## Polycentric prosthetic knee joint with manual lock

**Who and why**
- For above-knee amputees who walk slowly, indoors and close to home.
- Many need a knee locked while they gain confidence, and free later.

**Use**
- Users to 125 kg.
- Bends at least 125°. Seated at 90°, the shin stays back by itself.
- Locks itself when straight, with at most 0.5° of play in bending. One hand releases it by a cord to the socket, with 30 N at most.
- The prosthetist can set the lock out of use.
- At slow walking the shin comes forward by itself, calmly, and stops softly. Help and damping are adjustable; no damping setting may stop the shin just short of its lock.
- The part that softens the stop is renewed without dismantling the knee.

**Strength**
- Proof loads, measured from the shin tube's axis: 2,800 N at 53 mm ahead and 50 mm aside; 2,516 N at 73 mm ahead and 35 mm aside; 2,800 N at 99 mm behind, locked.
- Kneeling back on the heels: 215 N m at the knee.
- ISO 10328: 3 million cycles, and maximum flexion (about 660 N m).

**Limits**
- Height from adapter face to where the shin tube enters 150 mm, width 65 mm, depth when straight 70 mm.
- Mass 600 g without adapter and tube.
- Sweat, rain and dust.

**Fits**
- Shin tube, 30 mm outside and 25 mm inside.
- Socket adapter: flat, 52 mm across, tapped M10 at its centre, with a slot for a 5 mm pin 11.5 mm behind that gives ±15°.

**Business**
- 800 a year. Factory cost €300 at most.
- We have CNC machining, sheet metal, welding, plastics and assembly, and regular suppliers of castings, forgings, mouldings, composites, springs, heat treatment and coatings.

**Design reasoning**

## Where the knee turns

I measure x forward from the tube's axis and z up from the lowest tip. Four pivots carry the knee: A, upper front (1, 146); B, lower front (13, 76.5); C, upper rear (-17, 135.5); D, lower rear (-16, 79.5).

With the knee straight, lines AB and CD cross 117 mm above A and 19 mm behind the tube's axis. Standing weight therefore straightens the knee: 1,226 N × 0.0193 m = 24 N m.

The proof loads become moments about that centre:

- Toe-off: 2,516 N × 0.092 m = 232 N m, straightening.
- Stumble on the locked knee: 2,800 N × 0.0797 m = 223 N m, bending.
- Heel strike's side offset: 2,800 N × 0.050 m = 140 N m, sideways.

## The choices that shape it

| Choice | Options | What settles it |
|---|---|---|
| Linkage | **four-bar**, six-bar | A six-bar has seven pivots instead of four, each with bores, bushes and an axle to pay for. Four already place the centre well. |
| Central link | **rear**, front | A central front eye needs about 8.5 mm of radius at A. The adapter's bolt hole starts 7 mm ahead of A. |
| Lock | **at C**, A, D or B | The stumble puts 68, 83, 98 or 132 N m on them. |
| Assist spring | **reaching down into the shin tube**, wholly above it | Wholly above the tube, it would add at least 34.5 mm of height; the limit leaves 15.5 mm. |
| Main parts | **7075 from bar**, cast aluminium, titanium | Common cast alloys yield well below the 410 to 460 MPa that I estimate. Titanium is 1.6 times as dense and dearer to buy and mill. |

## Locking at the fastest pivot

When straight, C turns 184/56 = 3.3 times as fast as the knee, so the stumble leaves 223/3.3 = 68 N m there. A latch in the upper block drops two pawls in front of a hardened tooth on the rear link, with a lever of 9.7 mm about C. They share 7 kN. Each 5 mm pin takes 3.5 kN, or 178 MPa in shear.

The pawls end in an arc about their pins, so load can't lift them. Their 0.15 mm of play is 0.9° at C and 0.27° at the knee. A stop screw sets this gap and takes up scatter and the bumper's set.

Two small springs push the latch down. With a straight upward pull, the cord needs 8 N to start and 26 N to finish, before friction. A dog-point screw holds the latch up for walking with a free knee.

## A soft end and a hard end

A TPU bumper on the rear link meets the stop screw 17 mm from C. It gives 2 mm, which is 7° at C and 2° at the knee. Then two lands on the link's head take over. Toe-off puts 71 N m on C; if the bumper took none of it, the lands would see about 250 MPa.

At 140° the link's heel lies on a rib in the block. C now turns only 0.6 times as fast as the knee, so kneeling becomes 360 N m there. That is 23 kN on a flat of 14 × 5.2 mm, a little over 300 MPa.

## Help from below, friction from above

A nose on the rear link, 16.5 mm ahead of D, presses a sprung plunger on the tube's axis. The spring gives 3.9 N/mm, with 66 to 82 N of preload. At the softest setting that is 1.1 N m at D and 2.5 N m at the straight knee.

The rear link leans furthest forward at 57° of bend. Below that the spring straightens the knee; above it, the spring holds the shin back for sitting. At 57° itself it has no leverage, and the user's swing must carry the shin through.

The brake is a phenolic shoe on axle A, which turns all through the swing. Eight disc springs, 0.4 mm thick, load it, so wear changes the force slowly. The screw seats at 186 N. With assumed friction of 0.4 at the shoe and 0.08 in the bushes, and leaving out the 20° lean of the shoe's guide, that is 186 × 0.005 × 0.48 = 0.45 N m at A and 1.2 N m at the straight knee, about half the weakest assist. Discs 0.5 mm thick would reach 357 N and 2.3 N m, too close to that assist's 2.5 N m.

## Pivots against side load

The front links are pressed onto the 9 mm ends of 10 mm axles with 0.03 mm of interference, up to a shoulder, and so form one stiff frame. Their mid-planes are 47 mm apart, so the side moment shifts at most 140/0.047 = 3 kN between them. Wide, low screws only keep the links on.

The rear axles are 8 mm slip fits held by set screws, and come out with keys. The linkage's four pivots run in bought PTFE-lined bushes, which need no grease.

## What 800 a year buys

Forging dies or castings would still leave every bore, slot and stop to machine. Milling from bar also lets each main part have its pivots bored from one side, which keeps them parallel and correctly spaced.

| Piece | Material | Process |
|---|---|---|
| Lower body | 7075-T6 | turned, milled, anodised |
| Upper block, front links | 7075-T6 | milled, anodised |
| Rear link | 7075-T6 | milled, hard anodised for the nose and stops |
| Spring housing | 7075-T6 | turned, broached, anodised |
| Front and rear axles | stainless 420 | turned, hardened, ground |
| Latch, lock tooth | stainless 420 | milled, hardened, ground |
| Link and friction screws | stainless 303 | turned, broached |
| Plunger; spring seat | stainless 303; brass | turned |
| Plunger cap, latch pushers | acetal | turned |
| Thrust washers | acetal | cut from sheet |
| Friction shoe | phenolic laminate | turned, cradle milled |
| Bumper | TPU | moulded, with a tapered side |
| Assist spring; latch springs | spring steel; stainless 304 | coiled |

Bushes, disc springs, dowels, washer and the other screws are bought.

## Cord, assembly and service

There is no wiring. The release cord is clamped under a screw and washer on the latch, behind the adapter; the prosthetist cuts it and leads it to the socket.

1. Press the bushes. Fit the tooth and bumper to the rear link.
2. Hang the rear link in the body on axle D.
3. Fit the block with stop screw, latch, axle A and brake.
4. Join block and link with axle C.
5. Slide in axle B, add washers, press on the front links and fit their screws.
6. Screw the spring unit in from below, then fit its preload screw and the clamp screws.

With the knee bent, the bumper pulls out by hand. Friction is set from below. Preload is set inside the tube, so the tube comes off or a long key goes up it. New front bushes need the links pressed off.

## Against the brief

The stronger full-bend stop asked for below isn't in the model that follows yet. It holds up the release: no knee goes to a user without it.

- **Height, width, depth:** met. 134.5 of 150 mm to the tube's entry, or 142 mm over the lifted latch; 56.6 of 65 mm; 60 of 70 mm. The spring housing reaches another 22 mm down inside the tube.
- **Mass:** missed. The model is estimated at 520 g, but the steel rear link that maximum flexion needs adds about 100 g and makes it 620 g, so other parts must get lighter; in the model they aren't yet.
- **Bend and sitting:** met, 140° against 125°, and the spring holds the shin back at 90° with 100 N × 0.0152 m × 0.21 = 0.3 N m.
- **Lock play:** to be tested. It is 0.27° at the pawls as set, and 0.36° with the latch's play on its pins; the pivots' play adds to that.
- **Cord pull:** to be tested. 26 N at the latch leaves only 4 N for friction in the latch and along the cord. If friction takes more, the latch springs must be softer.
- **Lock set out of use:** met, by the dog-point screw. It holds the latch about 20° up, and the pawls clear the tooth from 16.5°.
- **Shin coming forward, calmed and softly stopped:** adjustable; the feel is to be tested.
- **Locking itself, also at full friction:** to be tested. The weakest assist gives 2.5 N m against the brake's 1.2 N m, which rests on assumed friction. The weight of shin and foot, which pulls back while the thigh points forward, has yet to be added; if too little help is left, the brake's screw must seat sooner. Whether that brake still calms the shin also has to be tested.
- **Bumper renewal:** met. Only its stem holds it, 3.2 mm in a 3 mm hole.
- **Proof loads for 125 kg:** to be tested. The worst estimate is 410 MPa at a front link's upper eye, against a yield of about 500.
- **Kneeling, 215 N m:** to be tested. The rear link's neck is estimated at 460 MPa, and axle C is also near its limit.
- **3 million cycles:** to be tested. The rear pivot bores have little fatigue margin, and the body has only 2.1 mm of wall behind D. The bores' life has to be worked out first, and the wall thickened if it falls short.
- **Maximum flexion, 660 N m:** missed. I estimate that the rear link gives way at about 330 N m. Its shank is 14 mm wide because the pawls need the lanes beside it. The knee can't claim this part of the standard. The rear link must become high-strength steel, with a thicker axle C, and its heel must land on hardened steel in place of the aluminium rib, since the latch leaves the heel no room to grow. Link, axle and block have to be worked out together for 660 N m, which also gives kneeling its margin.
- **Sweat, rain, dust:** to be tested. The linkage is open, so grit can enter, and a few screws, the disc springs, the assist spring and the bushes' backs are carbon steel, with only a thin coating. The screws and springs must become stainless, and the bushes bronze-backed.
- **Tube and adapter:** met, with a 30 mm bore, a 23.5 mm spring housing inside the tube's 25 mm, a 12 mm hole for the M10 bolt and a 5 mm dowel 11.5 mm behind it. The lifted latch's washer clears the adapter by only about 0.5 mm, or 0.1 mm with the bolt to one side of its hole, so it must get smaller.
- **€300:** not costed; parts and hours must be priced before release. Four pivots, bar stock, bought bushes and a single small mould serve it.

design.py (build123d, millimetres) builds the pieces and their assembly, and ends with product, the parts list, where each made piece names the folder of its shop programs. Its other words: bodies: what moves as one, the first standing still; joins: how the copies of a body hold; joints: a tree, each at 0 in the pose drawn; after: joints that move first; holds_by: the pair that keeps a setting, or hand, or load; stops: copies that meet at the end of a range; loops: pins that close a linkage; followers: pushed along until they touch; springs: their two ends; order: each copy with the way it comes from, and how far; show: about six seconds of the product at work; stands: false if it is held, hung or bolted down; mounted: what a wall, door or bench holds; bends: pressed aside as the other moves; part_of: the larger machine; seat: steadied by a rider; carries: the load of its use; yearly: how many are made in a year; spec: the ratings, loads, sizes and flows of such a product. Part 1 of 2:

FILE: design.py
"""Four-bar prosthetic knee with manual lock, for users to 125 kg. x points forward, the pivots lie along y."""
import math

from build123d import *


# Linkage, knee straight: (x, z) from the tip of the spring housing
A = (1, 146)  # upper front pivot
B = (13, 76.5)  # lower front pivot
C = (-17, 135.5)  # upper rear pivot
D = (-16, 79.5)  # lower rear pivot
P = (-10, 150)  # latch pivot
TOP = 156.5
MOUTH = 22
FLEXION = 140
WIDTH = 40  # block and body
SLOT_W = 22  # between their cheeks
EDGE = 0.5
LEAD_IN = 0.3
END_PLAY = 0.2
SIDES = (-1, 1)


def rel(point, origin):
    return (point[0] - origin[0], point[1] - origin[1])


def shifted(point, origin):
    return (point[0] + origin[0], point[1] + origin[1])


def polar(radius, degrees, origin=(0, 0)):
    return (origin[0] + radius * math.cos(math.radians(degrees)), origin[1] + radius * math.sin(math.radians(degrees)))


def heading(start, end):
    return math.degrees(math.atan2(end[1] - start[1], end[0] - start[0]))


def swung(point, degrees, about=(0, 0)):
    return polar(math.dist(about, point), heading(about, point) + degrees, about)


def offset_point(origin, angle, out, along):
    """A point so far out from the origin at that angle, then so far anticlockwise square to it."""
    return polar(along, angle + 90, polar(out, angle, origin))


def beside(origin, angle, reach, off):
    """The point at that reach from the origin that lies so far anticlockwise of the ray at that angle."""
    return polar(reach, angle + math.degrees(math.asin(off / reach)), origin)


def meet(a, from_a, b, from_b):
    """The point so far from a and so far from b, to the left of the line from a to b."""
    gap = math.dist(a, b)
    return polar(from_a, heading(a, b) + math.degrees(math.acos((from_a**2 + gap**2 - from_b**2) / (2 * from_a * gap))), a)


def lean(bend):
    """How far the rear link leans forward when the knee is bent by so many degrees."""
    centre = polar(-math.dist(A, C), heading(A, C) + bend, D)
    return heading(D, C) - heading(centre, meet(centre, math.dist(C, D), B, math.dist(A, B)))


KNEE_TURN = FLEXION + lean(FLEXION)  # of the block on the rear link, whose heel then lies on the block's rib
OVERTRAVEL = 7  # the other way, into the bumper: 2 mm and 1.6 J, then the block lies on the link's two lands

# Axles, ISO 3547 bushes and thrust washers
AXLE_PLAY = 0.03
FRONT_AXLE_D, FRONT_BUSH_D, BUSH_L = 10, 12, 8
EYE_D, EYE_PRESS, SEAT_ROOT = 9, 0.03, 0.2  # each end of a front axle is pressed right through its link, up to a shoulder
AXLE_THREAD_L, AXLE_DRILL_L, AXLE_SINK_D = 11, 13.5, 6.2
WASHER_T, WASHER_PLAY, WASHER_D = 0.5, 0.4, 16
LINK_IN = WIDTH / 2 + WASHER_T + END_PLAY / 2
REAR_AXLE_D, REAR_AXLE_L, REAR_BUSH_D = 8, 37, 10
REAR_BUSH_L, COLLAR_D, COLLAR_T = 9.5, 15, 1  # flanged bushes at C and D
COLLAR_ROOT, COLLAR_CHAMFER = 1, 0.8  # the bend under an ISO 3547 flange, and the chamfer in the link that clears it
HUB_W = SLOT_W - 2 * COLLAR_T - END_PLAY
AXLE_AF, AXLE_SOCKET_L, CENTRE_D = 5, 3, 3  # key socket in the near end of a rear axle, centre hole in the far one
DIMPLE_D, DIMPLE_L, DIMPLE_Y = 4.2, 0.6, 15.5  # a set screw in the far cheek holds each rear axle by its dimple
SET_SCREW_L, SET_TIP_D, SET_HOLE_L, SET_ANGLE_C, SET_ANGLE_D = 5, 3.1, 17, 110, 70  # ISO 4026 M4, on the unloaded side of eye C

# Rear link, from D
REAR_C = rel(C, D)
SHANK_W, FOOT_R, FOOT_BLEND, EYE_R, CORNER_R = 14, 9, 2, 8.6, 2.6
SHANK_GAP = SHANK_W + 0.6  # in the latch and under the block
HEAD_R, NOTCH_R, NOTCH_ROUND = 11.6, 8.8, 2  # the pawls ride on HEAD_R and drop to NOTCH_R
HEEL_R, HEEL_ROOT, RIB_ANGLE = 19, 1.6, 63  # full bend: the heel's flat lands on the rib's, which points to C
BACK_OFF, BACK_BLEND = 5.6, 25  # back of the shank, behind C; its blend into the heel stands up to 3.5 out under the cheek
FRONT_HOLLOWS = [(22.4, 21, -15), (19.7, 27, -12)]
LEDGE_OUT, LEDGE_T, THROAT_R = 22, 1.3, 3
LAND_OUT, LAND_FROM, LAND_TO, LAND_T = 9.6, -10, -15, 5.6  # a lug on each side of the head, from C
CAM = (16.5, 2, 4)  # nose that works the plunger

# Extension bumper on the link's ledge, and over it the stop screw that sets the lock's gap. Heights along their axis
BUMPER_ANGLE, BUMPER_ARM, LEDGE = 70, 17, -8.5
BUMPER_AT = polar(BUMPER_ARM, BUMPER_ANGLE - 90, C)
BUMPER_D, BUMPER_TOP_D, BUMPER_L, BUMPER_ROOM = 9, 8.6, 9, 11.4
STEM_D, STEM_L, STEM_PRESS, STEM_HOLE_L = 3, 2.2, 0.2, 2.5
LEDGE_ROOF = LEDGE + 3.2  # the block's underside, cut back over the ledge
STOP_D, STOP_PITCH, STOP_L, STOP_HEAD_D, STOP_HEAD_H, STOP_AF = 5, 0.8, 8, 9, 1.5, 3
STOP_TRAVEL, STOP_ROOM, STOP_THREAD_L, STOP_DRILL_L = 0.6, 9.6, 10.5, 12  # each way: 0.35 at the tooth
STOP_RELIEF_D, STOP_RELIEF_L = 5.2, 2 * STOP_PITCH  # room for the thread's run-out under the head
STOP_SEAT = LEDGE + BUMPER_L + STOP_HEAD_H + STOP_TRAVEL
STOP_TURN = 360 * STOP_TRAVEL / STOP_PITCH

# Upper block, from A. Corners are (x, z, radius).
BLOCK_C, BLOCK_TOP, BLOCK_BOTTOM, CHEEK_ROUND = rel(C, A), TOP - A[1], -25, 3
BLOCK_SIDE = [(33, 16, 0), (-4, 16, 0), (-21.5, 5, 22), (-28.5, -7, 12), (-24, -17, 14), (-13, BLOCK_BOTTOM, 18), (12, BLOCK_BOTTOM, 20), (33, -3.5, 0)]
NOSE_SIDE = [(25.5, BLOCK_TOP, 0), (-35, BLOCK_TOP, 0), (-35, -40, 0), (12, -40, 0), (25.5, -5, 60)]
NOSE_ROUND = 12
BOLT_X, BOLT_D = 13, 12  # for the adapter's M10 bolt
BOLT_HEAD_D, BOLT_SEAT = 16.5, -7.5
PIN_X, PIN_D, PIN_L, PIN_PRESS = 1.5, 5, 10, 0.02
PIN_SUNK = 3.8
TOP_HOLE_D, TOP_HOLE_Y, TOP_HOLE_L = 3, 11, 2.5  # depth
SLOT_R, HEAD_GAP, RIB_TOP = 28, 0.5, 6.4  # the slot's floor is arcs, for the link's head and for the latch, with a rib as wide as the shank
SLOT_LOW, SLOT_RIB = [polar(SLOT_R - HEAD_R - HEAD_GAP, angle, BLOCK_C) for angle in (176, 210)]
SLOT_HIGH = (-34.3, 7.5)

# Front links, from B
LINK_T, LINK_ROUND = 6, 2
LINK_SIDE = [(-12.5, 84, 8), (-23, 67.5, 9), (-10.5, 56, 24), (-2.5, 36.5, 52), (-4.5, 13.5, 11.5), (-10, 5, 10), (-11.5, -12, 10.5), (12.5, -12.5, 12), (17, 32, 93), (4, 65, 51)]
HEAD_D, HEAD_RIM, HEAD_H, HEAD_FLAT_D, HEAD_PLAY = 14.5, 0.8, 2.5, 5, 0.3
AXLE_END = LINK_IN + LINK_T - HEAD_RIM  # the screw's head bears on it, and only keeps the link on
SOCKET_AF, SOCKET_L = 3, 2.2
SCREW_D, SCREW_PITCH, SCREW_L = 5, 0.8, 9  # M5
SCREW_NECK_D, SCREW_CONE_D, SCREW_THREAD_L = 3.8, 6, 6.3

# Lower body, from the mouth of the clamp
TUBE_D, TUBE_DEPTH = 30, 30  # 30 mm modular shin tube, bore H8
BARREL_D, NECK_D, NECK_Z, CONE_Z, CONE_BLEND = 37, 36.5, 23.2, 33, 2
HEAD_BLANK_D = 65
BODY_B, BODY_D = rel(B, (0, MOUTH)), rel(D, (0, MOUTH))
BOSS_R, FLANK_R, BODY_ROUND = 12.5, 5.5, 2
BODY_TOP = BODY_B[1] + BOSS_R
BODY_SIDE = [(32, -2, 0), (32, 28.5, 0), (24, 34, -FLANK_R), (26.3, 42.2, -FLANK_R), (*BODY_B, BOSS_R), (-3, 47, 20), (-15, 58.5, 7.5),
             (-27, 42, -12), (-32, 28.5, 0), (-32, -2, 0)]  # circles (x, z, radius)
WELL_D, WELL_Z = 32, 41.5  # floor
LUG_R, LUG_W, LUG_BLEND, LUG_FOOT, LUG_ROUND, LUG_SLOPE = 25.2, 16, 3.5, 6, 5, 33
CLAMP_X, CLAMP_Z, CLAMP_SEAT_D = -20.5, (5.5, 15), 7.5
SLIT_W, SAW_D, SAW_X, SAW_Z = 1.5, 40, -33.5, 18
M4_D, M4_PITCH, M4_CLEAR = 4, 0.7, 4.5

# Latch, from P
LATCH_PIN_D, LATCH_PIN_L, LATCH_PIN_IN, LATCH_PLAY = 5, 12, 7.4, 0.1  # a stub pin in each cheek, so that the link's heel passes between them
PULL_D, PULL_L = 3, 6  # thread in a pin's outer end, to draw it
LATCH_W, LATCH_HUB_R, LATCH_LIFT = SLOT_W - END_PLAY, 4.1, 22  # the pawls clear the tooth from 16.5 degrees, and by 0.9 when lifted
PAWL_R, PAWL_PLAY, PAWL_TOP, PAWL_HOLLOW = 10.5, 0.15, 192, 9  # the pawls end in an arc about P, so load can't lift them
BRIDGE, BRIDGE_R = [(0.5, 5), (-1.3, 4.85)], 1.2  # joins the pawls over the rib, and stays under the adapter
BRIDGE_X, LIFT_STOP = [swung(BRIDGE[0], -lift)[0] + BRIDGE_R for lift in (0, LATCH_LIFT)]
TAIL_X, TAIL_Z = -15, 4.5
CORD_AT, CORD_LUG_R, CORD_SCREW_D = (-7.7, 8), 2.5, 2.5
CORD_WASHER = (8, 2.7, 0.8)  # grips the release cord, which the prosthetist cuts to length and leads to its handle on the socket
LATCH_SPRING = dict(wire=0.5, outer=3, active_coils=11, free_length=12.8)  # two: 8 N on the cord starts the lift, 26 N ends it
PUSHER_D, PUSHER_L, PUSHER_Y, PUSHER_Z = 3, 5.5, 4.8, 4.2  # an acetal pusher ends each spring, and bears 4.4 to 5 above P
POCKET_D, POCKET_X = 3.1, 18
LATCH_SPRING_FROM = BRIDGE_X + PUSHER_L
PARK_AT, PARK_D, PARK_PITCH, PARK_L = (-6, 0.5), 3, 0.5, 8  # lock-out screw in the far cheek
DOG_D, DOG_L, DOG_HOLE, DOG_CLEAR = 2, 1.5, 2.4, 0.4  # its point enters the lifted pawl
PARK_TURN = 360 * (DOG_CLEAR + DOG_L) / PARK_PITCH

# Lock tooth: a hardened key in a dovetail across the link's head, with one flat face for both pawls. From C
TOOTH_TOE, TOOTH_HEEL = (8.2, -2.2, 1.1), (7.2, 4, 2.1)  # its lower corners (out, back, radius): the face rises from the toe
TOOTH_LEAN, TOOTH_L, TOOTH_PLAY = 20, 21.4, 0.05  # it lies on the floor and the leaning back, with its play in front
TOOTH_ANGLE = heading(C, P) + math.degrees(math.asin((PAWL_R + PAWL_PLAY - TOOTH_TOE[1]) / math.dist(C, P)))

# Swing brake in the block: a shoe on axle A, which turns all through the swing, disc springs and a screw. Depths from the axle's axis
BRAKE_Y, BRAKE_SKEW = 5.5, 20  # it leans out toward the far side, past the bumper
BRAKE_BORE, BRAKE_FLOOR, BRAKE_THREAD, BRAKE_PITCH, BRAKE_MOUTH, BRAKE_MOUTH_D = 8.2, 3, 10, 1, 23, 10.4
SHOE_D, SHOE_FROM, SHOE_TO, SHOE_LIFT = 8, 4, 10.3, 0.1
DISC_D, DISC_BORE, DISC_T, DISC_FREE, DISCS = 8, 3.2, 0.4, 0.6, 8  # to DIN 2093, in series
STACK_L, STACK_LEAST = 4.2, 3.6  # as set, and with the screw seated: 186 N and 0.45 N m, about half of what the assist gives at the lock
PLUG_TIP_D, PLUG_TIP_L, PLUG_TIP_EDGE = 8, 1.6, 0.2  # the screw's tip follows the discs into their guide, which holds all of them even when slack
BRAKE_SEAT = SHOE_TO + STACK_LEAST + PLUG_TIP_L
BRAKE_THREAD_END = BRAKE_SEAT + 1.6 * BRAKE_PITCH
PLUG_L, PLUG_NOSE_D, PLUG_NOSE_L, PLUG_AF, PLUG_SOCKET_L = 8, 8.8, 4.2, 4, 3
BRAKE_TURNS = [360 * (STACK_L - length) / BRAKE_PITCH for length in (DISCS * DISC_FREE, STACK_LEAST)]

# Extension assist, heights from the tip of the housing
HOUSING_D, HOUSING_BORE, HOUSING_FLOOR, HOUSING_L = 15, 12.5, 15, 63
HOUSING_AF, HOUSING_SOCKET_L = 10, 8  # a hex key in the tip screws it home
CUP_D, CUP_Z, CUP_BLEND, CUP_BORE, CUP_FLOOR = 23.5, 30, 2, 14.4, 33.5  # its wide part, inside the shin tube
HOUSING_THREAD, HOUSING_PITCH, HOUSING_RELIEF_D, HOUSING_RELIEF_L = 20, 1, 18.6, 2
DRAIN_D, DRAIN_X = 1.5, 4.2  # the unit breathes and drains through its floor
SHOULDER = MOUTH + TUBE_DEPTH
SEAT_D, SEAT_Z, SEAT_L, SEAT_PIN_D, SEAT_PIN_L = 12.2, 15.5, 2, 8.2, 20
PRELOAD_D, PRELOAD_PITCH, PRELOAD_L, PRELOAD_TRAVEL = 5, 0.8, 10, 4
PRELOAD_STOP = SEAT_Z - PRELOAD_L + PRELOAD_TRAVEL  # the screw's head seats before the spring goes solid
PRELOAD_TURN = 360 * PRELOAD_TRAVEL / PRELOAD_PITCH
SLEEVE_D, SLEEVE_BORE, SLEEVE_L = 16, 14, 15
PLUNGER_D, PLUNGER_BORE, PLUNGER_L, PLUNGER_CROWN, PLUNGER_STROKE, PLUNGER_RISE = 13.95, 12.3, 30, 2.5, 10, 1.5
CAP_D, CAP_T, CAP_STEM_D, CAP_STEM_L, CAP_PRESS = 12.5, 3, 4, 2.3, 0.08
CAP_Z = D[1] + CAM[1] - CAM[2] - CAP_T
SPRING = dict(wire=1.7, outer=12, active_coils=20, free_length=71.5)  # preload 66 to 82 N: 1.1 N m or more at D; 800 MPa at most
SPRING_FROM, SPRING_TO = SEAT_Z + SEAT_L, CAP_Z - PLUNGER_CROWN

UP = (Align.CENTER, Align.CENTER, Align.MIN)
DOWN = (Align.CENTER, Align.CENTER, Align.MAX)


def rounded(corners):
    """A face from corners (x, y, radius)."""
    with BuildSketch() as sketch:
        with BuildLine():
            FilletPolyline([c[:2] for c in corners], radius=[c[2] for c in corners], close=True)
        make_face()
    return sketch.face()


def belt(circles):
    """A face whose outline runs anticlockwise round circles (x, y, radius): a negative radius is hollow, 0 a sharp corner."""
    pairs = list(zip(circles, circles[1:] + circles[:1]))
    ways = [heading(a, b) - math.degrees(math.asin(round((b[2] - a[2]) / math.dist(a[:2], b[:2]), 12))) for a, b in pairs]
    with BuildSketch() as sketch:
        with BuildLine():
            for (a, b), come, go in zip(pairs, ways[-1:] + ways, ways):
                if a[2]:
                    turn = (go - come) % 360 if a[2] > 0 else -((come - go) % 360)
                    ThreePointArc([polar(a[2], come + turn * part - 90, a) for part in (0, 0.5, 1)])
                leave, reach = polar(a[2], go - 90, a), polar(b[2], go - 90, b)
                if math.dist(leave, reach) > 1e-4:
                    Line(leave, reach)
        make_face()
    return sketch.face()


def at(point, y=0):
    return [point[0], y, point[1]]


def across(point, y, way):
    """Places a round piece at a pivot with its z along +y (way 1) or -y (way -1)."""
    return Location(at(point, y), (-90 * way, 0, 0))


def forward(x, y, z):
    """Places a round piece with its z along +x."""
    return Location((x, y, z), (0, 90, 0))


def radial(origin, angle, out=0, y=0):
    """A frame so far out from a point (x, z), with its z pointing on outward."""
    x, z = polar(out, angle, origin)
    return Location((x, y, z), (0, 90 - angle, 0))


def brake_frame(origin, depth=0):
    """A frame on the brake's axis, so far down it from the front axle at that point (x, z)."""
    return Location(at(origin, BRAKE_Y), (180 + BRAKE_SKEW, 0, 0)) * Pos(0, 0, depth)


def side(y):
    """Sketch plane (x, z) at y; it faces -y."""
    return Plane.XZ.offset(-y)


def end_edges(part, axis):
    faces = part.faces().filter_by(axis).sort_by(axis)
    return faces[0].edges() + faces[-1].edges()


def cross_bore(at, diameter, width, lead=LEAD_IN):
    """A bore along y with a lead-in at both mouths."""
    r, half = diameter / 2, width / 2
    with BuildPart() as bore:
        with BuildSketch():
            Polygon((0, -half), (r + lead, -half), (r, lead - half), (r, half - lead), (r + lead, half), (0, half), align=None)
        revolve(axis=Axis.Y)
    return Pos(at[0], 0, at[1]) * bore.part


def turned(profile):
    """A solid of revolution about z from points (radius, z)."""
    with BuildPart() as part:
        with BuildSketch(Plane.XZ):
            Polygon(*profile, align=None)
        revolve(axis=Axis.Z)
    return part.part


def ring(outer, bore, length, edge=0.0):
    with BuildPart() as part:
        Cylinder(outer / 2, length, align=UP)
        if edge:
            chamfer(part.edges().filter_by(GeomType.CIRCLE), edge)
        Cylinder(bore / 2, length, align=UP, mode=Mode.SUBTRACT)
    return part.part


def drill_point(diameter):
    return diameter / 2 / math.tan(math.radians(59))


def tapped_hole(d, pitch, thread_l, drill_l):
    """Up from z = 0, with the drill's point."""
    r, core = d / 2, (d - pitch) / 2
    return turned([(0, 0), (r, 0), (r, thread_l), (core, thread_l), (core, drill_l), (0, drill_l + drill_point(2 * core))])


def set_screw_hole(pivot, angle):
    return radial(pivot, angle, y=DIMPLE_Y) * turned([(0, 0), (M4_D / 2, 0), (M4_D / 2, SET_HOLE_L), (0, SET_HOLE_L)])


def make_upper_block():
    latch, bumper = rel(P, A), radial(rel(BUMPER_AT, A), BUMPER_ANGLE)
    with BuildPart() as nose:
        with BuildSketch(Plane.XZ):
            add(rounded(NOSE_SIDE))
        extrude(amount=WIDTH / 2, both=True)
        fillet(end_edges(nose, Axis.Y).filter_by_position(Axis.X, 0, 30), NOSE_ROUND)
        chamfer(nose.faces().sort_by(Axis.Z)[-1].edges(), EDGE)
    with BuildPart() as block:
        with BuildSketch(Plane.XZ):
            add(rounded(BLOCK_SIDE))
        extrude(amount=WIDTH / 2, both=True)
        fillet(end_edges(block, Axis.Y), CHEEK_ROUND)
        add(nose.part, mode=Mode.INTERSECT)
        # slot: a lane on each side for the link's hub and a pawl, which ends below in a land
        with BuildSketch(side(SLOT_W / 2), side(-SHANK_W / 2)):
            with Locations(SLOT_LOW, SLOT_HIGH):
                Circle(SLOT_R)
            with Locations((BLOCK_C[0] + LAND_OUT, BLOCK_C[1])):
                Rectangle(SLOT_R, SLOT_R, align=(Align.MAX, Align.MAX))
        extrude(amount=(SLOT_W - SHANK_W) / 2, mode=Mode.SUBTRACT)
        # the rib between them: hollow for the link's head, flat for its heel, and a step for the latch's bridge
        with BuildSketch(Plane.XZ):
            with Locations(SLOT_RIB):
                Circle(SLOT_R)
            with Locations(BLOCK_C):
                Rectangle(SLOT_R, SLOT_R, RIB_ANGLE, align=(Align.MIN, Align.MIN))
            with Locations((latch[0] + LIFT_STOP, RIB_TOP)):
                Rectangle(SLOT_R, SLOT_R, align=(Align.MAX, Align.MIN))
        extrude(amount=SHANK_W / 2, both=True, mode=Mode.SUBTRACT)
        # room for the link's ledge and its bumper, open to the rear, and the stop screw's thread
        with BuildSketch(Plane(bumper).offset(LEDGE_ROOF)):
            Rectangle(2 * BUMPER_ARM, SHANK_GAP)
        extrude(amount=-BUMPER_ARM, mode=Mode.SUBTRACT)
        for height, width in ((LEDGE + BUMPER_L, BUMPER_ROOM), (STOP_SEAT, STOP_ROOM)):
            with BuildSketch(Plane(bumper).offset(height)):
                Circle(width / 2)
                Rectangle(width, width, align=(Align.MAX, Align.CENTER))
            extrude(amount=-BUMPER_ARM, mode=Mode.SUBTRACT)
        add(bumper * Pos(0, 0, STOP_SEAT) * tapped_hole(STOP_D, STOP_PITCH, STOP_THREAD_L, STOP_DRILL_L), mode=Mode.SUBTRACT)
        with BuildSketch(Plane(bumper).offset(STOP_SEAT)):
            Circle(STOP_RELIEF_D / 2)
        extrude(amount=STOP_RELIEF_L, mode=Mode.SUBTRACT)
        # pivots
        add(cross_bore((0, 0), FRONT_BUSH_D, WIDTH), mode=Mode.SUBTRACT)
        add(cross_bore(BLOCK_C, REAR_AXLE_D, WIDTH), mode=Mode.SUBTRACT)
        add(set_screw_hole(BLOCK_C, SET_ANGLE_C), mode=Mode.SUBTRACT)
        with Locations([across(latch, s * WIDTH / 2, s) for s in SIDES]):
            CounterSinkHole((LATCH_PIN_D - PIN_PRESS) / 2, LATCH_PIN_D / 2 + LEAD_IN, WIDTH / 2 - LATCH_PIN_IN, 90)
        with Locations(across(shifted(PARK_AT, latch), WIDTH / 2, 1)):
            CounterSinkHole(PARK_D / 2, PARK_D / 2 + LEAD_IN, WIDTH / 2 - LATCH_PIN_IN, 90)
        # brake: guide for the shoe and the discs, shoulder for the screw, thread and mouth
        bore, core, thread, mouth, stop = BRAKE_BORE / 2, (BRAKE_THREAD - BRAKE_PITCH) / 2, BRAKE_THREAD / 2, BRAKE_MOUTH_D / 2, BRAKE_SEAT
        add(brake_frame((0, 0)) * turned([(0, BRAKE_FLOOR), (bore, BRAKE_FLOOR), (bore, stop), (core, stop), (core, BRAKE_THREAD_END), (thread, BRAKE_THREAD_END),
                                          (thread, BRAKE_MOUTH), (mouth, BRAKE_MOUTH + drill_point(BRAKE_MOUTH_D - BRAKE_THREAD)), (mouth, WIDTH), (0, WIDTH)]), mode=Mode.SUBTRACT)
        # adapter face
        with Locations((BOLT_X, 0, BLOCK_TOP)):
            CounterSinkHole(BOLT_D / 2, BOLT_D / 2 + EDGE, counter_sink_angle=90)
        with Locations((BOLT_X, 0, BOLT_SEAT)):
            Cylinder(BOLT_HEAD_D / 2, BOLT_SEAT - BLOCK_BOTTOM, align=DOWN, mode=Mode.SUBTRACT)
        with Locations((PIN_X, 0, BLOCK_TOP)):
            CounterSinkHole((PIN_D - PIN_PRESS) / 2, PIN_D / 2 + LEAD_IN, PIN_SUNK, 90)
        with Locations([(PIN_X, y, BLOCK_TOP) for y in (-TOP_HOLE_Y, TOP_HOLE_Y)]):
            Cylinder(TOP_HOLE_D / 2, TOP_HOLE_L, align=DOWN, mode=Mode.SUBTRACT)
        # pockets for the latch springs
        with BuildSketch(Plane.YZ.offset(latch[0])):
            with Locations([(s * PUSHER_Y, latch[1] + PUSHER_Z) for s in SIDES]):
                Circle(POCKET_D / 2)
        extrude(amount=POCKET_X, mode=Mode.SUBTRACT)
    return block.part


def body_blank():
    """Half section of the turned body: collar for the lug, neck, cone and head."""
    neck, head = NECK_D / 2, HEAD_BLANK_D / 2
    return [(0, 0, 0), (LUG_R, 0, LUG_FOOT), (LUG_R, NECK_Z - (LUG_R - neck) * math.tan(math.radians(LUG_SLOPE)), LUG_ROUND), (neck, NECK_Z, 0), (neck, CONE_Z, CONE_BLEND),
            (head, CONE_Z + head - neck, 0), (head, BODY_TOP + 1, 0), (0, BODY_TOP + 1, 0)]


def clamp_plan():
    with BuildSketch() as plan:
        Circle(BARREL_D / 2)
        Rectangle(LUG_R + 3, LUG_W, align=(Align.MAX, Align.CENTER))
        fillet(plan.vertices().filter_by_position(Axis.X, -BARREL_D / 2, -1), LUG_BLEND)
    return plan.face()


def make_lower_body():
    with BuildPart() as head:
        with BuildSketch(Plane.XZ):
            add(belt(BODY_SIDE))
        extrude(amount=WIDTH / 2, both=True)
        fillet(end_edges(head, Axis.Y), BODY_ROUND)
    with BuildPart() as barrel:
        with BuildSketch():
            add(clamp_plan())
        extrude(amount=CONE_Z)
        chamfer(barrel.faces().sort_by(Axis.Z)[0].edges(), EDGE)
    with BuildPart() as waste:
        Cylinder(LUG_R + 5, NECK_Z, align=UP)
        add(barrel.part, mode=Mode.SUBTRACT)
    with BuildPart() as body:
        with BuildSketch(Plane.XZ):
            add(rounded(body_blank()))
        revolve(axis=Axis.Z)
        add(head.part, mode=Mode.INTERSECT)
        # barrel and lug
        add(waste.part, mode=Mode.SUBTRACT)
        # tube bore and the housing's thread
        with Locations(Plane.XY.rotated((180, 0, 0))):
            CounterSinkHole(TUBE_D / 2, TUBE_D / 2 + 2 * EDGE, TUBE_DEPTH, 90)
        with Locations(Plane.XY.offset(TUBE_DEPTH).rotated((180, 0, 0))):
            CounterSinkHole(HOUSING_THREAD / 2, HOUSING_THREAD / 2 + LEAD_IN, WELL_Z - TUBE_DEPTH, 90)
        # well for the cam, open to the rear between the cheeks
        with BuildSketch(Plane.XY.offset(WELL_Z)):
            Circle(WELL_D / 2)
            Rectangle(HEAD_BLANK_D / 2, SLOT_W, align=(Align.MAX, Align.CENTER))
        extrude(amount=BODY_TOP - WELL_Z + 1, mode=Mode.SUBTRACT)
        # pivots
        add(cross_bore(BODY_B, FRONT_BUSH_D, WIDTH), mode=Mode.SUBTRACT)
        add(cross_bore(BODY_D, REAR_AXLE_D, WIDTH), mode=Mode.SUBTRACT)
        add(set_screw_hole(BODY_D, SET_ANGLE_D), mode=Mode.SUBTRACT)
        # clamp: seats, clearance holes, threads and the slit
        for diameter, start, end in ((CLAMP_SEAT_D, -WIDTH / 2, -LUG_W / 2), (M4_CLEAR, -LUG_W / 2, 0), (M4_D, 0, WIDTH / 2)):
            with BuildSketch(side(end)):
                with Locations([(CLAMP_X, z) for z in CLAMP_Z]):
                    Circle(diameter / 2)
            extrude(amount=end - start, mode=Mode.SUBTRACT)
        with BuildSketch(Plane.XZ):
            with Locations((SAW_X, 0)):
                SlotCenterToCenter(2 * SAW_Z, SAW_D, rotation=90)
        extrude(amount=SLIT_W / 2, both=True, mode=Mode.SUBTRACT)
    return body.part


def make_right_link():
    with BuildPart() as link:
        with BuildSketch(Plane.XZ):
            add(rounded(LINK_SIDE))
        extrude(amount=LINK_T)
        fillet(link.faces().sort_by(Axis.Y)[0].edges(), LINK_ROUND)
        chamfer(link.faces().sort_by(Axis.Y)[-1].edges(), LEAD_IN)
        for x, z in ((0, 0), rel(A, B)):
            with Locations(side(-LINK_T) * Pos(x, z)):
                Hole((HEAD_D + HEAD_PLAY) / 2, HEAD_RIM)
            with Locations(Location((x, 0, z), (-90, 0, 0))):
                CounterSinkHole(EYE_D / 2, EYE_D / 2 + LEAD_IN, LINK_T, 90)
    return link.part


def make_left_link():
    with BuildPart() as link:
        add(make_right_link())
        mirror(about=Plane.XZ, mode=Mode.REPLACE)
    return link.part


def on_ledge(out, height):
    """A point of the rear link, so far out from C along the ledge and so high on the bumper's axis."""
    return offset_point(REAR_C, BUMPER_ANGLE - 90, out, height)


def rear_side():
    """Outline of the rear link."""
    heel = RIB_ANGLE + KNEE_TURN
    return belt([
        (*REAR_C, HEAD_R),
        (*beside(REAR_C, heel, HEAD_R + HEEL_ROOT, -HEEL_ROOT), -HEEL_ROOT), (*beside(REAR_C, heel, HEEL_R - EDGE, EDGE), EDGE), (*REAR_C, HEEL_R),  # heel
        (*beside(REAR_C, 270, HEEL_R + BACK_BLEND, -BACK_OFF - BACK_BLEND), -BACK_BLEND), (0, 0, EYE_R),  # back and foot
        (11.1, -CORNER_R, -CORNER_R), CAM, *FRONT_HOLLOWS,  # nose and front
        (*on_ledge(LEDGE_OUT, LEDGE - LEDGE_T), 0), (*on_ledge(LEDGE_OUT, LEDGE), 0),  # ledge
        (*beside(REAR_C, BUMPER_ANGLE - 90, HEAD_R + THROAT_R, LEDGE + THROAT_R), -THROAT_R)])


def head_hub():
    """The full-width hub at C: it backs the tooth, ahead of the tooth it is cut down for the pawls, and below it carries the lands."""
    back = LAND_OUT - LAND_T
    lug = [(*offset_point(REAR_C, -OVERTRAVEL, out, along), r) for out, along, r in ((back + 1, LAND_TO + 1, 1), (LAND_OUT, LAND_TO, 0), (LAND_OUT, LAND_FROM, 0))]
    return belt([(*REAR_C, NOTCH_R), (*polar(NOTCH_R + NOTCH_ROUND, TOOTH_ANGLE, REAR_C), -NOTCH_ROUND), (*beside(REAR_C, TOOTH_ANGLE, HEAD_R, NOTCH_ROUND), 0), (*REAR_C, HEAD_R),
                 (*beside(REAR_C, -OVERTRAVEL - 90, HEAD_R + NOTCH_ROUND, back - NOTCH_ROUND), -NOTCH_ROUND), *lug])


def dovetail(play):
    """Section of the tooth or its slot: x runs out from C."""
    (floor, face, corner), top = TOOTH_TOE, HEAD_R + 1
    back = TOOTH_HEEL[1] - (top - TOOTH_HEEL[0]) * math.tan(math.radians(TOOTH_LEAN))
    return rounded([(floor, face - play, corner), (top, face - play, 0), (top, back, 0), TOOTH_HEEL])


def tooth_slot():
    return Pos(*REAR_C) * Rot(0, 0, TOOTH_ANGLE) * dovetail(TOOTH_PLAY)


def make_rear_link():
    with BuildPart() as link:
        # shank and hubs, the foot blended, then cut to the outline
        Box(80, SHANK_W, 160)
        Cylinder(FOOT_R, HUB_W, rotation=(90, 0, 0))
        fillet([e for e in link.edges().filter_by(GeomType.CIRCLE) if abs(abs(e.center().Y) - SHANK_W / 2) < 0.01], FOOT_BLEND)
        with BuildSketch(Plane.XZ):
            add(head_hub())
        extrude(amount=HUB_W / 2, both=True)
        with BuildSketch(Plane.XZ):
            add(rear_side())
            add(tooth_slot(), mode=Mode.SUBTRACT)
        extrude(amount=HUB_W, both=True, mode=Mode.INTERSECT)
        add(cross_bore(REAR_C, REAR_BUSH_D, HUB_W, COLLAR_CHAMFER), mode=Mode.SUBTRACT)
        add(cross_bore((0, 0), REAR_BUSH_D, HUB_W, COLLAR_CHAMFER), mode=Mode.SUBTRACT)
        # hole for the bumper's stem
        add(radial(on_ledge(BUMPER_ARM, LEDGE), BUMPER_ANGLE) * turned([(0, 0), (STEM_D / 2, 0), (STEM_D / 2, -STEM_HOLE_L), (0, -STEM_HOLE_L - drill_point(STEM_D))]), mode=Mode.SUBTRACT)
    return link.part


def tooth_section():
    with BuildSketch() as section:
        add(dovetail(0))
        Circle(HEAD_R, mode=Mode.INTERSECT)
    return section.face()


def make_lock_tooth():
    """Its origin lies on axis C."""
    with BuildPart() as tooth:
        with BuildSketch():
            add(tooth_section())
        extrude(amount=TOOTH_L / 2, both=True)
        chamfer(end_edges(tooth, Axis.Z), LEAD_IN)
    return tooth.part


def latch_bridge():
    return belt([(*centre, BRIDGE_R) for centre in BRIDGE])


def pawl():
    """Circles of a pawl, from its end over its tip, which rests in the link's notch, and its hollow underside to the hub and the bridge."""
    tip = meet(rel(C, P), NOTCH_R + EDGE, (0, 0), PAWL_R - EDGE)
    hollow = meet((0, 0), LATCH_HUB_R + PAWL_HOLLOW, tip, EDGE + PAWL_HOLLOW)
    return [(0, 0, PAWL_R), (*tip, EDGE), (*hollow, -PAWL_HOLLOW), (0, 0, LATCH_HUB_R), *[(*centre, BRIDGE_R) for centre in BRIDGE]]


def far_pawl():
    return belt([*pawl(), (*polar(PAWL_R, PAWL_TOP), 0)])


def near_pawl():
    """With the cord's lug and the square-ended tail."""
    return belt([*pawl(), (*meet(CORD_AT, CORD_LUG_R + CORNER_R, BRIDGE[1], BRIDGE_R + CORNER_R), -CORNER_R), (*CORD_AT, CORD_LUG_R), (-12.8, TAIL_Z + CORNER_R, -CORNER_R),
                 (TAIL_X + EDGE, TAIL_Z - EDGE, EDGE), (TAIL_X + EDGE, 0, EDGE), (*polar(PAWL_R + CORNER_R, PAWL_TOP), -CORNER_R)])


def make_latch():
    with BuildPart() as latch:
        with BuildSketch(Plane.XZ):
            add(latch_bridge())
        extrude(amount=LATCH_W / 2, both=True)
        for outline, y in ((near_pawl(), -SHANK_GAP / 2), (far_pawl(), LATCH_W / 2)):
            with BuildSketch(side(y)):
                add(outline)
            extrude(amount=(LATCH_W - SHANK_GAP) / 2)
        add(cross_bore((0, 0), LATCH_PIN_D + LATCH_PLAY, LATCH_W), mode=Mode.SUBTRACT)
        with Locations(across(CORD_AT, -LATCH_W / 2, -1)):
            Hole(CORD_SCREW_D / 2, LATCH_W / 2)
        with Locations(across(swung(PARK_AT, LATCH_LIFT), LATCH_W / 2, 1)):
            Hole(DOG_HOLE / 2, DOG_L)
    return latch.part


def make_latch_pusher():
    with BuildPart() as pusher:
        Cylinder(PUSHER_D / 2, PUSHER_L, align=UP)
        chamfer(pusher.edges().filter_by(GeomType.CIRCLE), END_PLAY)
    return pusher.part


def make_front_axle():
    r, seat, end = (FRONT_AXLE_D - AXLE_PLAY) / 2, (EYE_D + EYE_PRESS) / 2, AXLE_END
    core, sink = (SCREW_D - SCREW_PITCH) / 2, (AXLE_SINK_D - SCREW_D) / 2
    with BuildPart() as axle:
        add(turned([(0, 0), (r, 0), (r, LINK_IN), (seat + SEAT_ROOT, LINK_IN), (seat, LINK_IN + SEAT_ROOT), (seat, end - LEAD_IN), (seat - LEAD_IN, end), (AXLE_SINK_D / 2, end),
                    (SCREW_D / 2, end - sink), (SCREW_D / 2, end - AXLE_THREAD_L), (core, end - AXLE_THREAD_L), (core, end - AXLE_DRILL_L), (0, end - AXLE_DRILL_L - drill_point(2 * core))]))
        mirror(about=Plane.XY)
    return axle.part


def key_socket(af, depth):
    """A hexagon socket down from z = 0, with its pilot hole."""
    with BuildPart() as socket:
        add(turned([(0, 0), (af / 2, 0), (af / 2, -depth - LEAD_IN), (0, -depth - LEAD_IN - drill_point(af))]))
        with BuildSketch():
            RegularPolygon(af / 2, 6, major_radius=False)
        extrude(amount=-depth)
    return socket.part


def make_rear_axle():
    r, end, dimple = (REAR_AXLE_D - AXLE_PLAY) / 2, REAR_AXLE_L / 2, DIMPLE_D / 2
    with BuildPart() as axle:
        add(turned([(0, -end), (r - LEAD_IN, -end), (r, LEAD_IN - end), (r, end - EDGE), (r - EDGE, end), (CENTRE_D / 2, end), (0, end - CENTRE_D / 2)]))
        add(Location((0, 0, -end), (180, 0, 0)) * key_socket(AXLE_AF, AXLE_SOCKET_L), mode=Mode.SUBTRACT)
        add(forward(r, 0, DIMPLE_Y) * turned([(0, 1), (dimple, 1), (dimple, -DIMPLE_L), (0, -DIMPLE_L - drill_point(DIMPLE_D))]), mode=Mode.SUBTRACT)
    return axle.part


def make_link_screw():
    r, neck, cone = SCREW_D / 2, SCREW_NECK_D / 2, SCREW_CONE_D / 2
    start = SCREW_THREAD_L - SCREW_L
    with BuildPart() as screw:
        add(turned([(0, -SCREW_L), (r - 0.6, -SCREW_L), (r, 0.6 - SCREW_L), (r, start), (neck, start), (neck, neck - cone), (cone, 0), (HEAD_D / 2, 0), (HEAD_D / 2, HEAD_RIM),
                    (HEAD_FLAT_D / 2, HEAD_H), (0, HEAD_H)]))
        add(Pos(0, 0, HEAD_H) * key_socket(SOCKET_AF, SOCKET_L), mode=Mode.SUBTRACT)
    return screw.part


def make_thrust_washer():
    return ring(WASHER_D, FRONT_AXLE_D + WASHER_PLAY, WASHER_T)


def make_friction_liner():
    """The brake's shoe; its origin lies on the axle's axis."""
    with BuildPart() as shoe:
        with BuildSketch(Plane.XY.offset(SHOE_FROM)):
            Circle(SHOE_D / 2)
        extrude(amount=SHOE_TO - SHOE_FROM)
        chamfer(shoe.edges().sort_by(Axis.Z)[0], LEAD_IN)
        Cylinder((FRONT_AXLE_D - AXLE_PLAY) / 2, 3 * SHOE_D, rotation=(90 - BRAKE_SKEW, 0, 0), mode=Mode.SUBTRACT)
    return shoe.part


def make_friction_screw():
    r, nose, tip, run = BRAKE_THREAD / 2, PLUG_NOSE_D / 2, PLUG_TIP_D / 2, (BRAKE_THREAD - PLUG_NOSE_D) / 2
    with BuildPart() as plug:
        add(turned([(0, 0), (tip - PLUG_TIP_EDGE, 0), (tip, PLUG_TIP_EDGE), (tip, PLUG_TIP_L), (nose, PLUG_TIP_L), (nose, PLUG_NOSE_L), (r, PLUG_NOSE_L + run), (r, PLUG_L - run),
                    (nose, PLUG_L), (0, PLUG_L)]))
        add(Pos(0, 0, PLUG_L) * key_socket(PLUG_AF, PLUG_SOCKET_L), mode=Mode.SUBTRACT)
    return plug.part


def make_extension_bumper():
    """It stands on z = 0, with its stem below."""
    stem = (STEM_D + STEM_PRESS) / 2
    return turned([(0, BUMPER_L), (0, -STEM_L), (stem - LEAD_IN, -STEM_L), (stem, LEAD_IN - STEM_L), (stem, 0), (BUMPER_D / 2 - LEAD_IN, 0), (BUMPER_D / 2, LEAD_IN),
                   (BUMPER_TOP_D / 2, BUMPER_L)])


def make_spring_housing():
    r, thread, relief, cup, pilot = HOUSING_D / 2, HOUSING_THREAD / 2, HOUSING_RELIEF_D / 2, CUP_D / 2, HOUSING_AF / 2
    sleeve_z, run = HOUSING_L - SLEEVE_L, SHOULDER + HOUSING_RELIEF_L
    with BuildPart() as housing:
        add(turned([(pilot + 2 * EDGE, 0), (r - EDGE, 0), (r, EDGE), (r, CUP_Z), (cup - EDGE, CUP_Z), (cup, CUP_Z + EDGE), (cup, SHOULDER), (relief, SHOULDER), (relief, run),
                    (thread, run), (thread, HOUSING_L - 0.7), (thread - 0.7, HOUSING_L), (SLEEVE_D / 2 + LEAD_IN, HOUSING_L), (SLEEVE_D / 2, HOUSING_L - LEAD_IN),
                    (SLEEVE_D / 2, sleeve_z), (CUP_BORE / 2, sleeve_z), (CUP_BORE / 2, CUP_FLOOR), (HOUSING_BORE / 2, CUP_FLOOR - (CUP_BORE - HOUSING_BORE) / 2),
                    (HOUSING_BORE / 2, HOUSING_FLOOR), (PRELOAD_D / 2, HOUSING_FLOOR), (PRELOAD_D / 2, PRELOAD_STOP + EDGE), (PRELOAD_D / 2 + EDGE, PRELOAD_STOP),
                    (pilot, PRELOAD_STOP), (pilot, 2 * EDGE)]))
        fillet(housing.edges().filter_by(GeomType.CIRCLE).filter_by_position(Axis.Z, CUP_Z - 0.1, CUP_Z + 0.1).sort_by(SortBy.RADIUS)[0], CUP_BLEND)
        with BuildSketch():
            RegularPolygon(pilot, 6, major_radius=False)
        extrude(amount=HOUSING_SOCKET_L, mode=Mode.SUBTRACT)
        with Locations((DRAIN_X, 0, HOUSING_FLOOR)):
            Hole(DRAIN_D / 2, HOUSING_FLOOR - PRELOAD_STOP)
    return housing.part


def make_spring_seat():
    r, pin, top = SEAT_D / 2, SEAT_PIN_D / 2, SEAT_L + SEAT_PIN_L
    return turned([(0, 0), (r - EDGE, 0), (r, EDGE), (r, SEAT_L), (pin, SEAT_L), (pin, top - 2), (pin - 1, top), (0, top)])


def make_plunger():
    r, bore, stem = PLUNGER_D / 2, PLUNGER_BORE / 2, CAP_STEM_D / 2
    return turned([(stem + LEAD_IN, 0), (stem, -LEAD_IN), (stem, -PLUNGER_CROWN), (bore, -PLUNGER_CROWN), (bore, LEAD_IN - PLUNGER_L), (bore + LEAD_IN, -PLUNGER_L),
                   (r - LEAD_IN, -PLUNGER_L), (r, LEAD_IN - PLUNGER_L), (r, 0)])


def make_plunger_cap():
    r, stem = CAP_D / 2, (CAP_STEM_D + CAP_PRESS) / 2
    return turned([(0, CAP_T), (0, -CAP_STEM_L), (stem - LEAD_IN, -CAP_STEM_L), (stem, LEAD_IN - CAP_STEM_L), (stem, 0), (r, 0), (r, CAP_T - EDGE), (r - EDGE, CAP_T)])


def make_assist_spring():
    return ring(SPRING["outer"], SPRING["outer"] - 2 * SPRING["wire"], SPRING_TO - SPRING_FROM)


def make_latch_spring():
    return ring(LATCH_SPRING["outer"], LATCH_SPRING["outer"] - 2 * LATCH_SPRING["wire"], POCKET_X - LATCH_SPRING_FROM)


# Bought parts
def make_front_bush():
    return ring(FRONT_BUSH_D, FRONT_AXLE_D, BUSH_L, LEAD_IN)


def make_rear_bush():
    """Its flange stands on z = 0."""
    r, bore, collar, end = REAR_BUSH_D / 2, REAR_AXLE_D / 2, COLLAR_D / 2, COLLAR_T - REAR_BUSH_L
    with BuildPart() as bush:
        with BuildSketch(Plane.XZ):
            add(rounded([(bore, end, 0), (r - LEAD_IN, end, 0), (r, end + LEAD_IN, 0), (r, 0, COLLAR_ROOT), (collar, 0, 0), (collar, COLLAR_T, 0), (bore, COLLAR_T, COLLAR_ROOT + COLLAR_T)]))
        revolve(axis=Axis.Z)
    return bush.part


def make_guide_sleeve():
    return ring(SLEEVE_D, SLEEVE_BORE, SLEEVE_L, LEAD_IN)


def cap_screw(d, length, head_d, key, head_h=None):
    head_h = head_h or d
    with BuildPart() as screw:
        Cylinder(head_d / 2, head_h, align=UP)
        chamfer(screw.edges().sort_by(Axis.Z)[-1], head_h / 10)
        Cylinder(d / 2, length, align=DOWN)
        chamfer(screw.edges().sort_by(Axis.Z)[0], d * 0.12)
        with BuildSketch(Plane.XY.offset(head_h)):
            RegularPolygon(key / 2, 6, major_radius=False)
        extrude(amount=-0.55 * d, mode=Mode.SUBTRACT)
    return screw.part


def make_stop_screw():
    return cap_screw(STOP_D, STOP_L, STOP_HEAD_D, STOP_AF, STOP_HEAD_H)


def make_clamp_screw():
    return cap_screw(M4_D, 16, 7, 3)


def set_screw(d, length, tip_d, key, dog=0.0):
    r, tip = d / 2, tip_d / 2
    with BuildPart() as screw:
        add(turned([(0, 0), (r, 0), (r, dog + r - tip - length), *[(tip, dog - length)] * bool(dog), (tip, -length), (0, -length)]))
        with BuildSketch():
            RegularPolygon(key / 2, 6, major_radius=False)
        extrude(amount=-2, mode=Mode.SUBTRACT)
    return screw.part


def make_axle_screw():
    return set_screw(M4_D, SET_SCREW_L, SET_TIP_D, 2)


def make_lock_out_screw():
    return set_screw(PARK_D, PARK_L, DOG_D, 1.5, DOG_L)


def make_brake_spring():
    """The stack of discs as one body."""
    r, bore, pitch = DISC_D / 2, DISC_BORE / 2, STACK_L / DISCS
    fold, levels = (r - bore) * (1 - DISC_T / pitch), range(DISCS + 1)
    return turned([(r - fold * (k % 2), k * pitch) for k in levels] + [(bore + fold * (1 - k % 2), k * pitch) for k in reversed(levels)])


def make_cord_screw():
    return cap_screw(CORD_SCREW_D, 4, 4.5, 2)


def make_cord_washer():
    return ring(*CORD_WASHER)


def make_preload_screw():
    return cap_screw(PRELOAD_D, PRELOAD_L, 8.5, 4)


def dowel(d, length):
    with BuildPart() as pin:
        Cylinder(d / 2, length, align=UP)
        chamfer(pin.edges().filter_by(GeomType.CIRCLE), d / 10)
    return pin.part


def make_locating_pin():
    return dowel(PIN_D, PIN_L)

def make_latch_pin():
    with BuildPart() as pin:
        add(dowel(LATCH_PIN_D, LATCH_PIN_L))
        with Locations((0, 0, LATCH_PIN_L)):
            Hole(PULL_D / 2, PULL_L)
    return pin.part


GREY, BLACK = "#77787a aluminium", "#18181a aluminium"
ALLOY = "aluminium 7075-T6"
X, Y, Z = [1, 0, 0], [0, 1, 0], [0, 0, 1]
BACK, NEAR, BELOW = [-1, 0, 0], [0, -1, 0], [0, 0, -1]
BRAKE_OUT = [0, *polar(1, BRAKE_SKEW - 90)]


def made(folder, material, finish, **more):
    return {"folder": folder, "material": material, "finish": finish, **more}


def lined_bush(bore, outer, length, grams, kind="plain"):
    return {"bought": f"{kind} bush {bore}x{outer}x{length}, ISO 3547, steel-backed bronze, PTFE-lined", "material": "bronze", "finish": "bronze", "grams": grams}


def thread(male, d, pitch, start, end):
    return {"male": male, "d": d, "pitch": pitch, "from": start, "to": end}


def toward(angle):
    return at(polar(1, angle))


def on_pusher(x, hand):
    """A point on the axis of the near (-1) or far (1) latch spring, so far ahead of P."""
    return at(shifted((x, PUSHER_Z), P), hand * PUSHER_Y)


def on_brake(depth, origin=A):
    return list(brake_frame(origin, depth).position)


def on_bumper(height, origin=(0, 0)):
    return at(rel(polar(height, BUMPER_ANGLE, BUMPER_AT), origin))


def copies(name, *numbers):
    return [f"{name}-{n}" for n in numbers]


def put(names, way=None, travel=30):
    return {"put": names, "from": way, "travel": travel} if way else {"put": names}


product = {
    "name": "Four-bar prosthetic knee with manual lock",
    "yearly": 800,
    "part_of": "above-knee leg prosthesis",
    "stands": False,
    "mounted": ["Lower body-1"],
    "pieces": {
        "Lower body": made("lower_body", ALLOY, GREY, threads=[thread(False, HOUSING_THREAD, HOUSING_PITCH, [0, 0, TUBE_DEPTH], [0, 0, WELL_Z])]),
        "Upper block": made("upper_block", ALLOY, GREY, threads=[thread(False, BRAKE_THREAD, BRAKE_PITCH, *[on_brake(depth, (0, 0)) for depth in (BRAKE_MOUTH, BRAKE_THREAD_END)])]),
        "Right link": made("right_link", ALLOY, BLACK),
        "Left link": made("left_link", ALLOY, BLACK),
        "Rear link": made("rear_link", ALLOY, BLACK),
        "Front axle": made("front_axle", "stainless steel 420", "stainless steel",
                           threads=[thread(False, SCREW_D, SCREW_PITCH, [0, 0, s * AXLE_END], [0, 0, s * (AXLE_END - AXLE_THREAD_L)]) for s in SIDES]),
        "Rear axle": made("rear_axle", "stainless steel 420", "blackened steel"),
        "Link screw": made("link_screw", "stainless steel 303", "stainless steel", threads=[thread(True, SCREW_D, SCREW_PITCH, [0, 0, SCREW_THREAD_L - SCREW_L], [0, 0, -SCREW_L])]),
        "Thrust washer": made("thrust_washer", "acetal (POM)", "black plastic"),
        "Friction liner": made("friction_liner", "phenolic laminate", "#7a5230 plastic"),
        "Friction screw": made("friction_screw", "stainless steel 303", "stainless steel",  # with a nylon locking patch
                               threads=[thread(True, BRAKE_THREAD, BRAKE_PITCH, [0, 0, PLUG_L], [0, 0, PLUG_NOSE_L])]),
        "Extension bumper": made("extension_bumper", "TPU", "black rubber"),  # 55 Shore D
        "Spring housing": made("spring_housing", ALLOY, "#9a9c9c aluminium", threads=[thread(True, HOUSING_THREAD, HOUSING_PITCH, [0, 0, SHOULDER + HOUSING_RELIEF_L], [0, 0, HOUSING_L])]),
        "Spring seat": made("spring_seat", "brass C360", "brass"),
        "Plunger": made("plunger", "stainless steel 303", "stainless steel"),
        "Plunger cap": made("plunger_cap", "acetal (POM)", "black plastic"),
        "Assist spring": made("assist_spring", "spring steel", "blackened steel"),
        "Latch": made("latch", "stainless steel 420", "#6a6c6e steel"),
        "Lock tooth": made("lock_tooth", "stainless steel 420", "stainless steel"),
        "Latch pusher": made("latch_pusher", "acetal (POM)", "black plastic"),
        "Latch spring": made("latch_spring", "stainless steel 304", "stainless steel"),
        "Front bush": lined_bush(FRONT_AXLE_D, FRONT_BUSH_D, BUSH_L, 2),
        "Rear bush": lined_bush(REAR_AXLE_D, REAR_BUSH_D, REAR_BUSH_L, 2.7, "flanged"),
        "Guide sleeve": lined_bush(SLEEVE_BORE, SLEEVE_D, SLEEVE_L, 5.1),
        "Brake spring": {"bought": "disc springs DIN 2093 8x3.2x0.4, 8 in series, 186 N at 3.6 mm", "material": "spring steel", "finish": "blackened steel", "grams": 1.1},
        "Clamp screw": {"bought": "ISO4762 M4x16", "finish": "zinc steel"},
        "Axle screw": {"bought": "ISO4026 M4x5", "finish": "blackened steel"},
        "Lock-out screw": {"bought": "dog-point set screw ISO 4028 M3x8, with a nylon locking patch", "material": "stainless steel", "finish": "stainless steel",
                           "threads": [thread(True, PARK_D, PARK_PITCH, [0, 0, 0], [0, 0, DOG_L - PARK_L])]},
        "Stop screw": {"bought": "ultra-low-head socket screw M5x8, head 9x1.5, with a nylon locking patch", "material": "stainless steel", "finish": "stainless steel",
                       "threads": [thread(True, STOP_D, STOP_PITCH, [0, 0, -STOP_RELIEF_L], [0, 0, -STOP_L])]},
        "Cord screw": {"bought": "ISO4762 M2.5x4", "finish": "stainless steel"},
        "Cord washer": {"bought": "large washer DIN 9021 for M2.5, 2.7x8x0.8", "material": "stainless steel", "finish": "stainless steel"},
        "Preload screw": {"bought": "ISO4762 M5x10", "finish": "stainless steel"},  # with a nylon locking patch
        "Locating pin": {"bought": "ISO2338 5x10", "finish": "stainless steel"},
        "Latch pin": {"bought": "hardened pull dowel DIN 7979 D 5x12", "material": "stainless steel 420", "finish": "blackened steel"},
    },
    "bodies": {  # the thrust washers float on their axles and are listed with them
        "shin": ["Lower body-1", "Spring housing-1", "Guide sleeve-1", "Rear axle-2", "Axle screw-2", *copies("Front bush", 3, 4), *copies("Clamp screw", 1, 2)],
        "rear link": ["Rear link-1", "Lock tooth-1", "Extension bumper-1", *copies("Rear bush", 1, 2, 3, 4)],
        "thigh": ["Upper block-1", "Rear axle-1", "Axle screw-1", "Locating pin-1", *copies("Latch pin", 1, 2), *copies("Front bush", 1, 2), *copies("Latch spring", 1, 2), "Brake spring-1"],
        "front links": ["Right link-1", "Left link-1", *copies("Front axle", 1, 2), *copies("Link screw", 1, 2, 3, 4), *copies("Thrust washer", 1, 2, 3, 4)],
        "latch": ["Latch-1", "Cord screw-1", "Cord washer-1"],
        **{f"pusher {n}": [f"Latch pusher-{n}"] for n in (1, 2)},
        "stop screw": ["Stop screw-1"],
        "lock-out": ["Lock-out screw-1"],
        "brake screw": ["Friction screw-1"],
        "shoe": ["Friction liner-1"],
        "plunger": ["Plunger-1", "Plunger cap-1"],
        "adjuster": ["Preload screw-1"],
        "seat": ["Spring seat-1"],
    },
    # The link, axle, clamp and cord screws and the spring housing go in with thread locker
    "joins": [
        *[[bush, "Upper block-1", "press"] for bush in copies("Front bush", 1, 2)],
        *[[bush, "Lower body-1", "press"] for bush in copies("Front bush", 3, 4)],
        *[[bush, "Rear link-1", "press"] for bush in copies("Rear bush", 1, 2, 3, 4)],
        *[[axle, link, "press"] for axle in copies("Front axle", 1, 2) for link in ("Right link-1", "Left link-1")],
        ["Lock tooth-1", "Rear link-1", "glue"],  # it only keeps the tooth from rattling: the dovetail clocks it, and the cheeks shut it in
        ["Extension bumper-1", "Rear link-1", "press"],  # pulled out by hand to renew it, with the knee bent
        *[[pin, "Upper block-1", "press"] for pin in copies("Latch pin", 1, 2)],
        ["Locating pin-1", "Upper block-1", "press"], ["Guide sleeve-1", "Spring housing-1", "press"],
        ["Plunger cap-1", "Plunger-1", "press"],  # the stem only centres it: the cam always bears on it with 60 N or more
    ],
    # Passive: it has no drives, boards or cables. The socket's 15 degrees each way are set on the adapter, whose slot takes the locating pin.
    # The user's thigh bends the knee and swings the shin
    # The spring works on the rear link, which leans furthest at 57 degrees of bend: below that it straightens the knee, above it lets the user sit.
    "joints": [
        {"name": "rear pivot", "type": "hinge", "on": "shin", "moves": "rear link", "at": at(D), "axis": Y},
        {"name": "knee", "type": "hinge", "on": "rear link", "moves": "thigh", "at": at(C), "axis": NEAR, "range": [-OVERTRAVEL, KNEE_TURN], "after": {"lock": LATCH_LIFT},
         "holds_by": "hand"},
        {"name": "front pivot", "type": "hinge", "on": "shin", "moves": "front links", "at": at(B), "axis": Y},
        {"name": "lock", "type": "hinge", "on": "thigh", "moves": "latch", "at": at(P), "axis": Y, "range": [0, LATCH_LIFT], "holds_by": "hand"},  # pulled by its cord, sprung back
        *[{"name": f"pusher {n}", "type": "slide", "on": "thigh", "moves": f"pusher {n}", "at": on_pusher(BRIDGE_X, s), "axis": X, "range": [0, LIFT_STOP - BRIDGE_X]}
          for n, s in enumerate(SIDES, 1)],
        {"name": "lock gap", "type": "screw", "on": "thigh", "moves": "stop screw", "at": on_bumper(STOP_SEAT), "axis": toward(BUMPER_ANGLE), "pitch": STOP_PITCH,
         "range": [-STOP_TURN, STOP_TURN]},
        {"name": "lock-out", "type": "screw", "on": "thigh", "moves": "lock-out", "at": at(shifted(PARK_AT, P), WIDTH / 2), "axis": NEAR, "pitch": PARK_PITCH,
         "range": [0, PARK_TURN], "after": {"lock": LATCH_LIFT}},
        {"name": "friction", "type": "screw", "on": "thigh", "moves": "brake screw", "at": on_brake(BRAKE_MOUTH), "axis": [-k for k in BRAKE_OUT], "pitch": BRAKE_PITCH,
         "range": BRAKE_TURNS},
        {"name": "shoe", "type": "slide", "on": "thigh", "moves": "shoe", "at": on_brake(SHOE_TO), "axis": BRAKE_OUT, "range": [0, SHOE_LIFT]},
        {"name": "plunger", "type": "slide", "on": "shin", "moves": "plunger", "at": [0, 0, CAP_Z], "axis": Z, "range": [-PLUNGER_STROKE, PLUNGER_RISE]},
        {"name": "preload", "type": "screw", "on": "shin", "moves": "adjuster", "at": [0, 0, SEAT_Z], "axis": Z, "pitch": PRELOAD_PITCH, "range": [0, PRELOAD_TURN]},
        {"name": "seat", "type": "slide", "on": "shin", "moves": "seat", "at": [0, 0, SEAT_Z], "axis": Z, "range": [0, PRELOAD_TRAVEL]},
    ],
    "loops": [{"between": ["front links", "thigh"], "at": at(A), "axis": Y}],
    "followers": [
        {"joint": "plunger", "between": ["Plunger cap-1", "Rear link-1"], "toward": 1},
        {"joint": "seat", "between": ["Spring seat-1", "Preload screw-1"], "toward": -1},
        {"joint": "shoe", "between": ["Friction liner-1", "Front axle-1"], "toward": -1},
        *[{"joint": f"pusher {n}", "between": [f"Latch pusher-{n}", "Latch-1"], "toward": -1} for n in (1, 2)],
    ],
    "bends": [["Extension bumper-1", "Stop screw-1"]],
    "stops": [
        *[{"joint": "knee", "at": end, "between": ["Upper block-1", "Rear link-1"]} for end in (-OVERTRAVEL, KNEE_TURN)],
        {"joint": "lock gap", "at": STOP_TURN, "between": ["Stop screw-1", "Upper block-1"]},
        {"joint": "lock", "at": 0, "between": ["Latch-1", "Rear link-1"]},
        {"joint": "lock", "at": LATCH_LIFT, "between": ["Latch-1", "Upper block-1"]},
        {"joint": "lock-out", "at": PARK_TURN, "between": ["Lock-out screw-1", "Latch-1"]},
        {"joint": "friction", "at": BRAKE_TURNS[1], "between": ["Friction screw-1", "Upper block-1"]},
        {"joint": "preload", "at": PRELOAD_TURN, "between": ["Preload screw-1", "Spring housing-1"]},
    ],
    "springs": [
        {"copy": "Assist spring-1", "from": ["seat", [0, 0, SPRING_FROM]], "to": ["plunger", [0, 0, SPRING_TO]]},
        *[{"copy": f"Latch spring-{n}", "from": [f"pusher {n}", on_pusher(LATCH_SPRING_FROM, s)], "to": ["thigh", on_pusher(POCKET_X, s)]} for n, s in enumerate(SIDES, 1)],
        {"copy": "Brake spring-1", "from": ["shoe", on_brake(SHOE_TO)], "to": ["brake screw", on_brake(SHOE_TO + STACK_L)]},
    ],
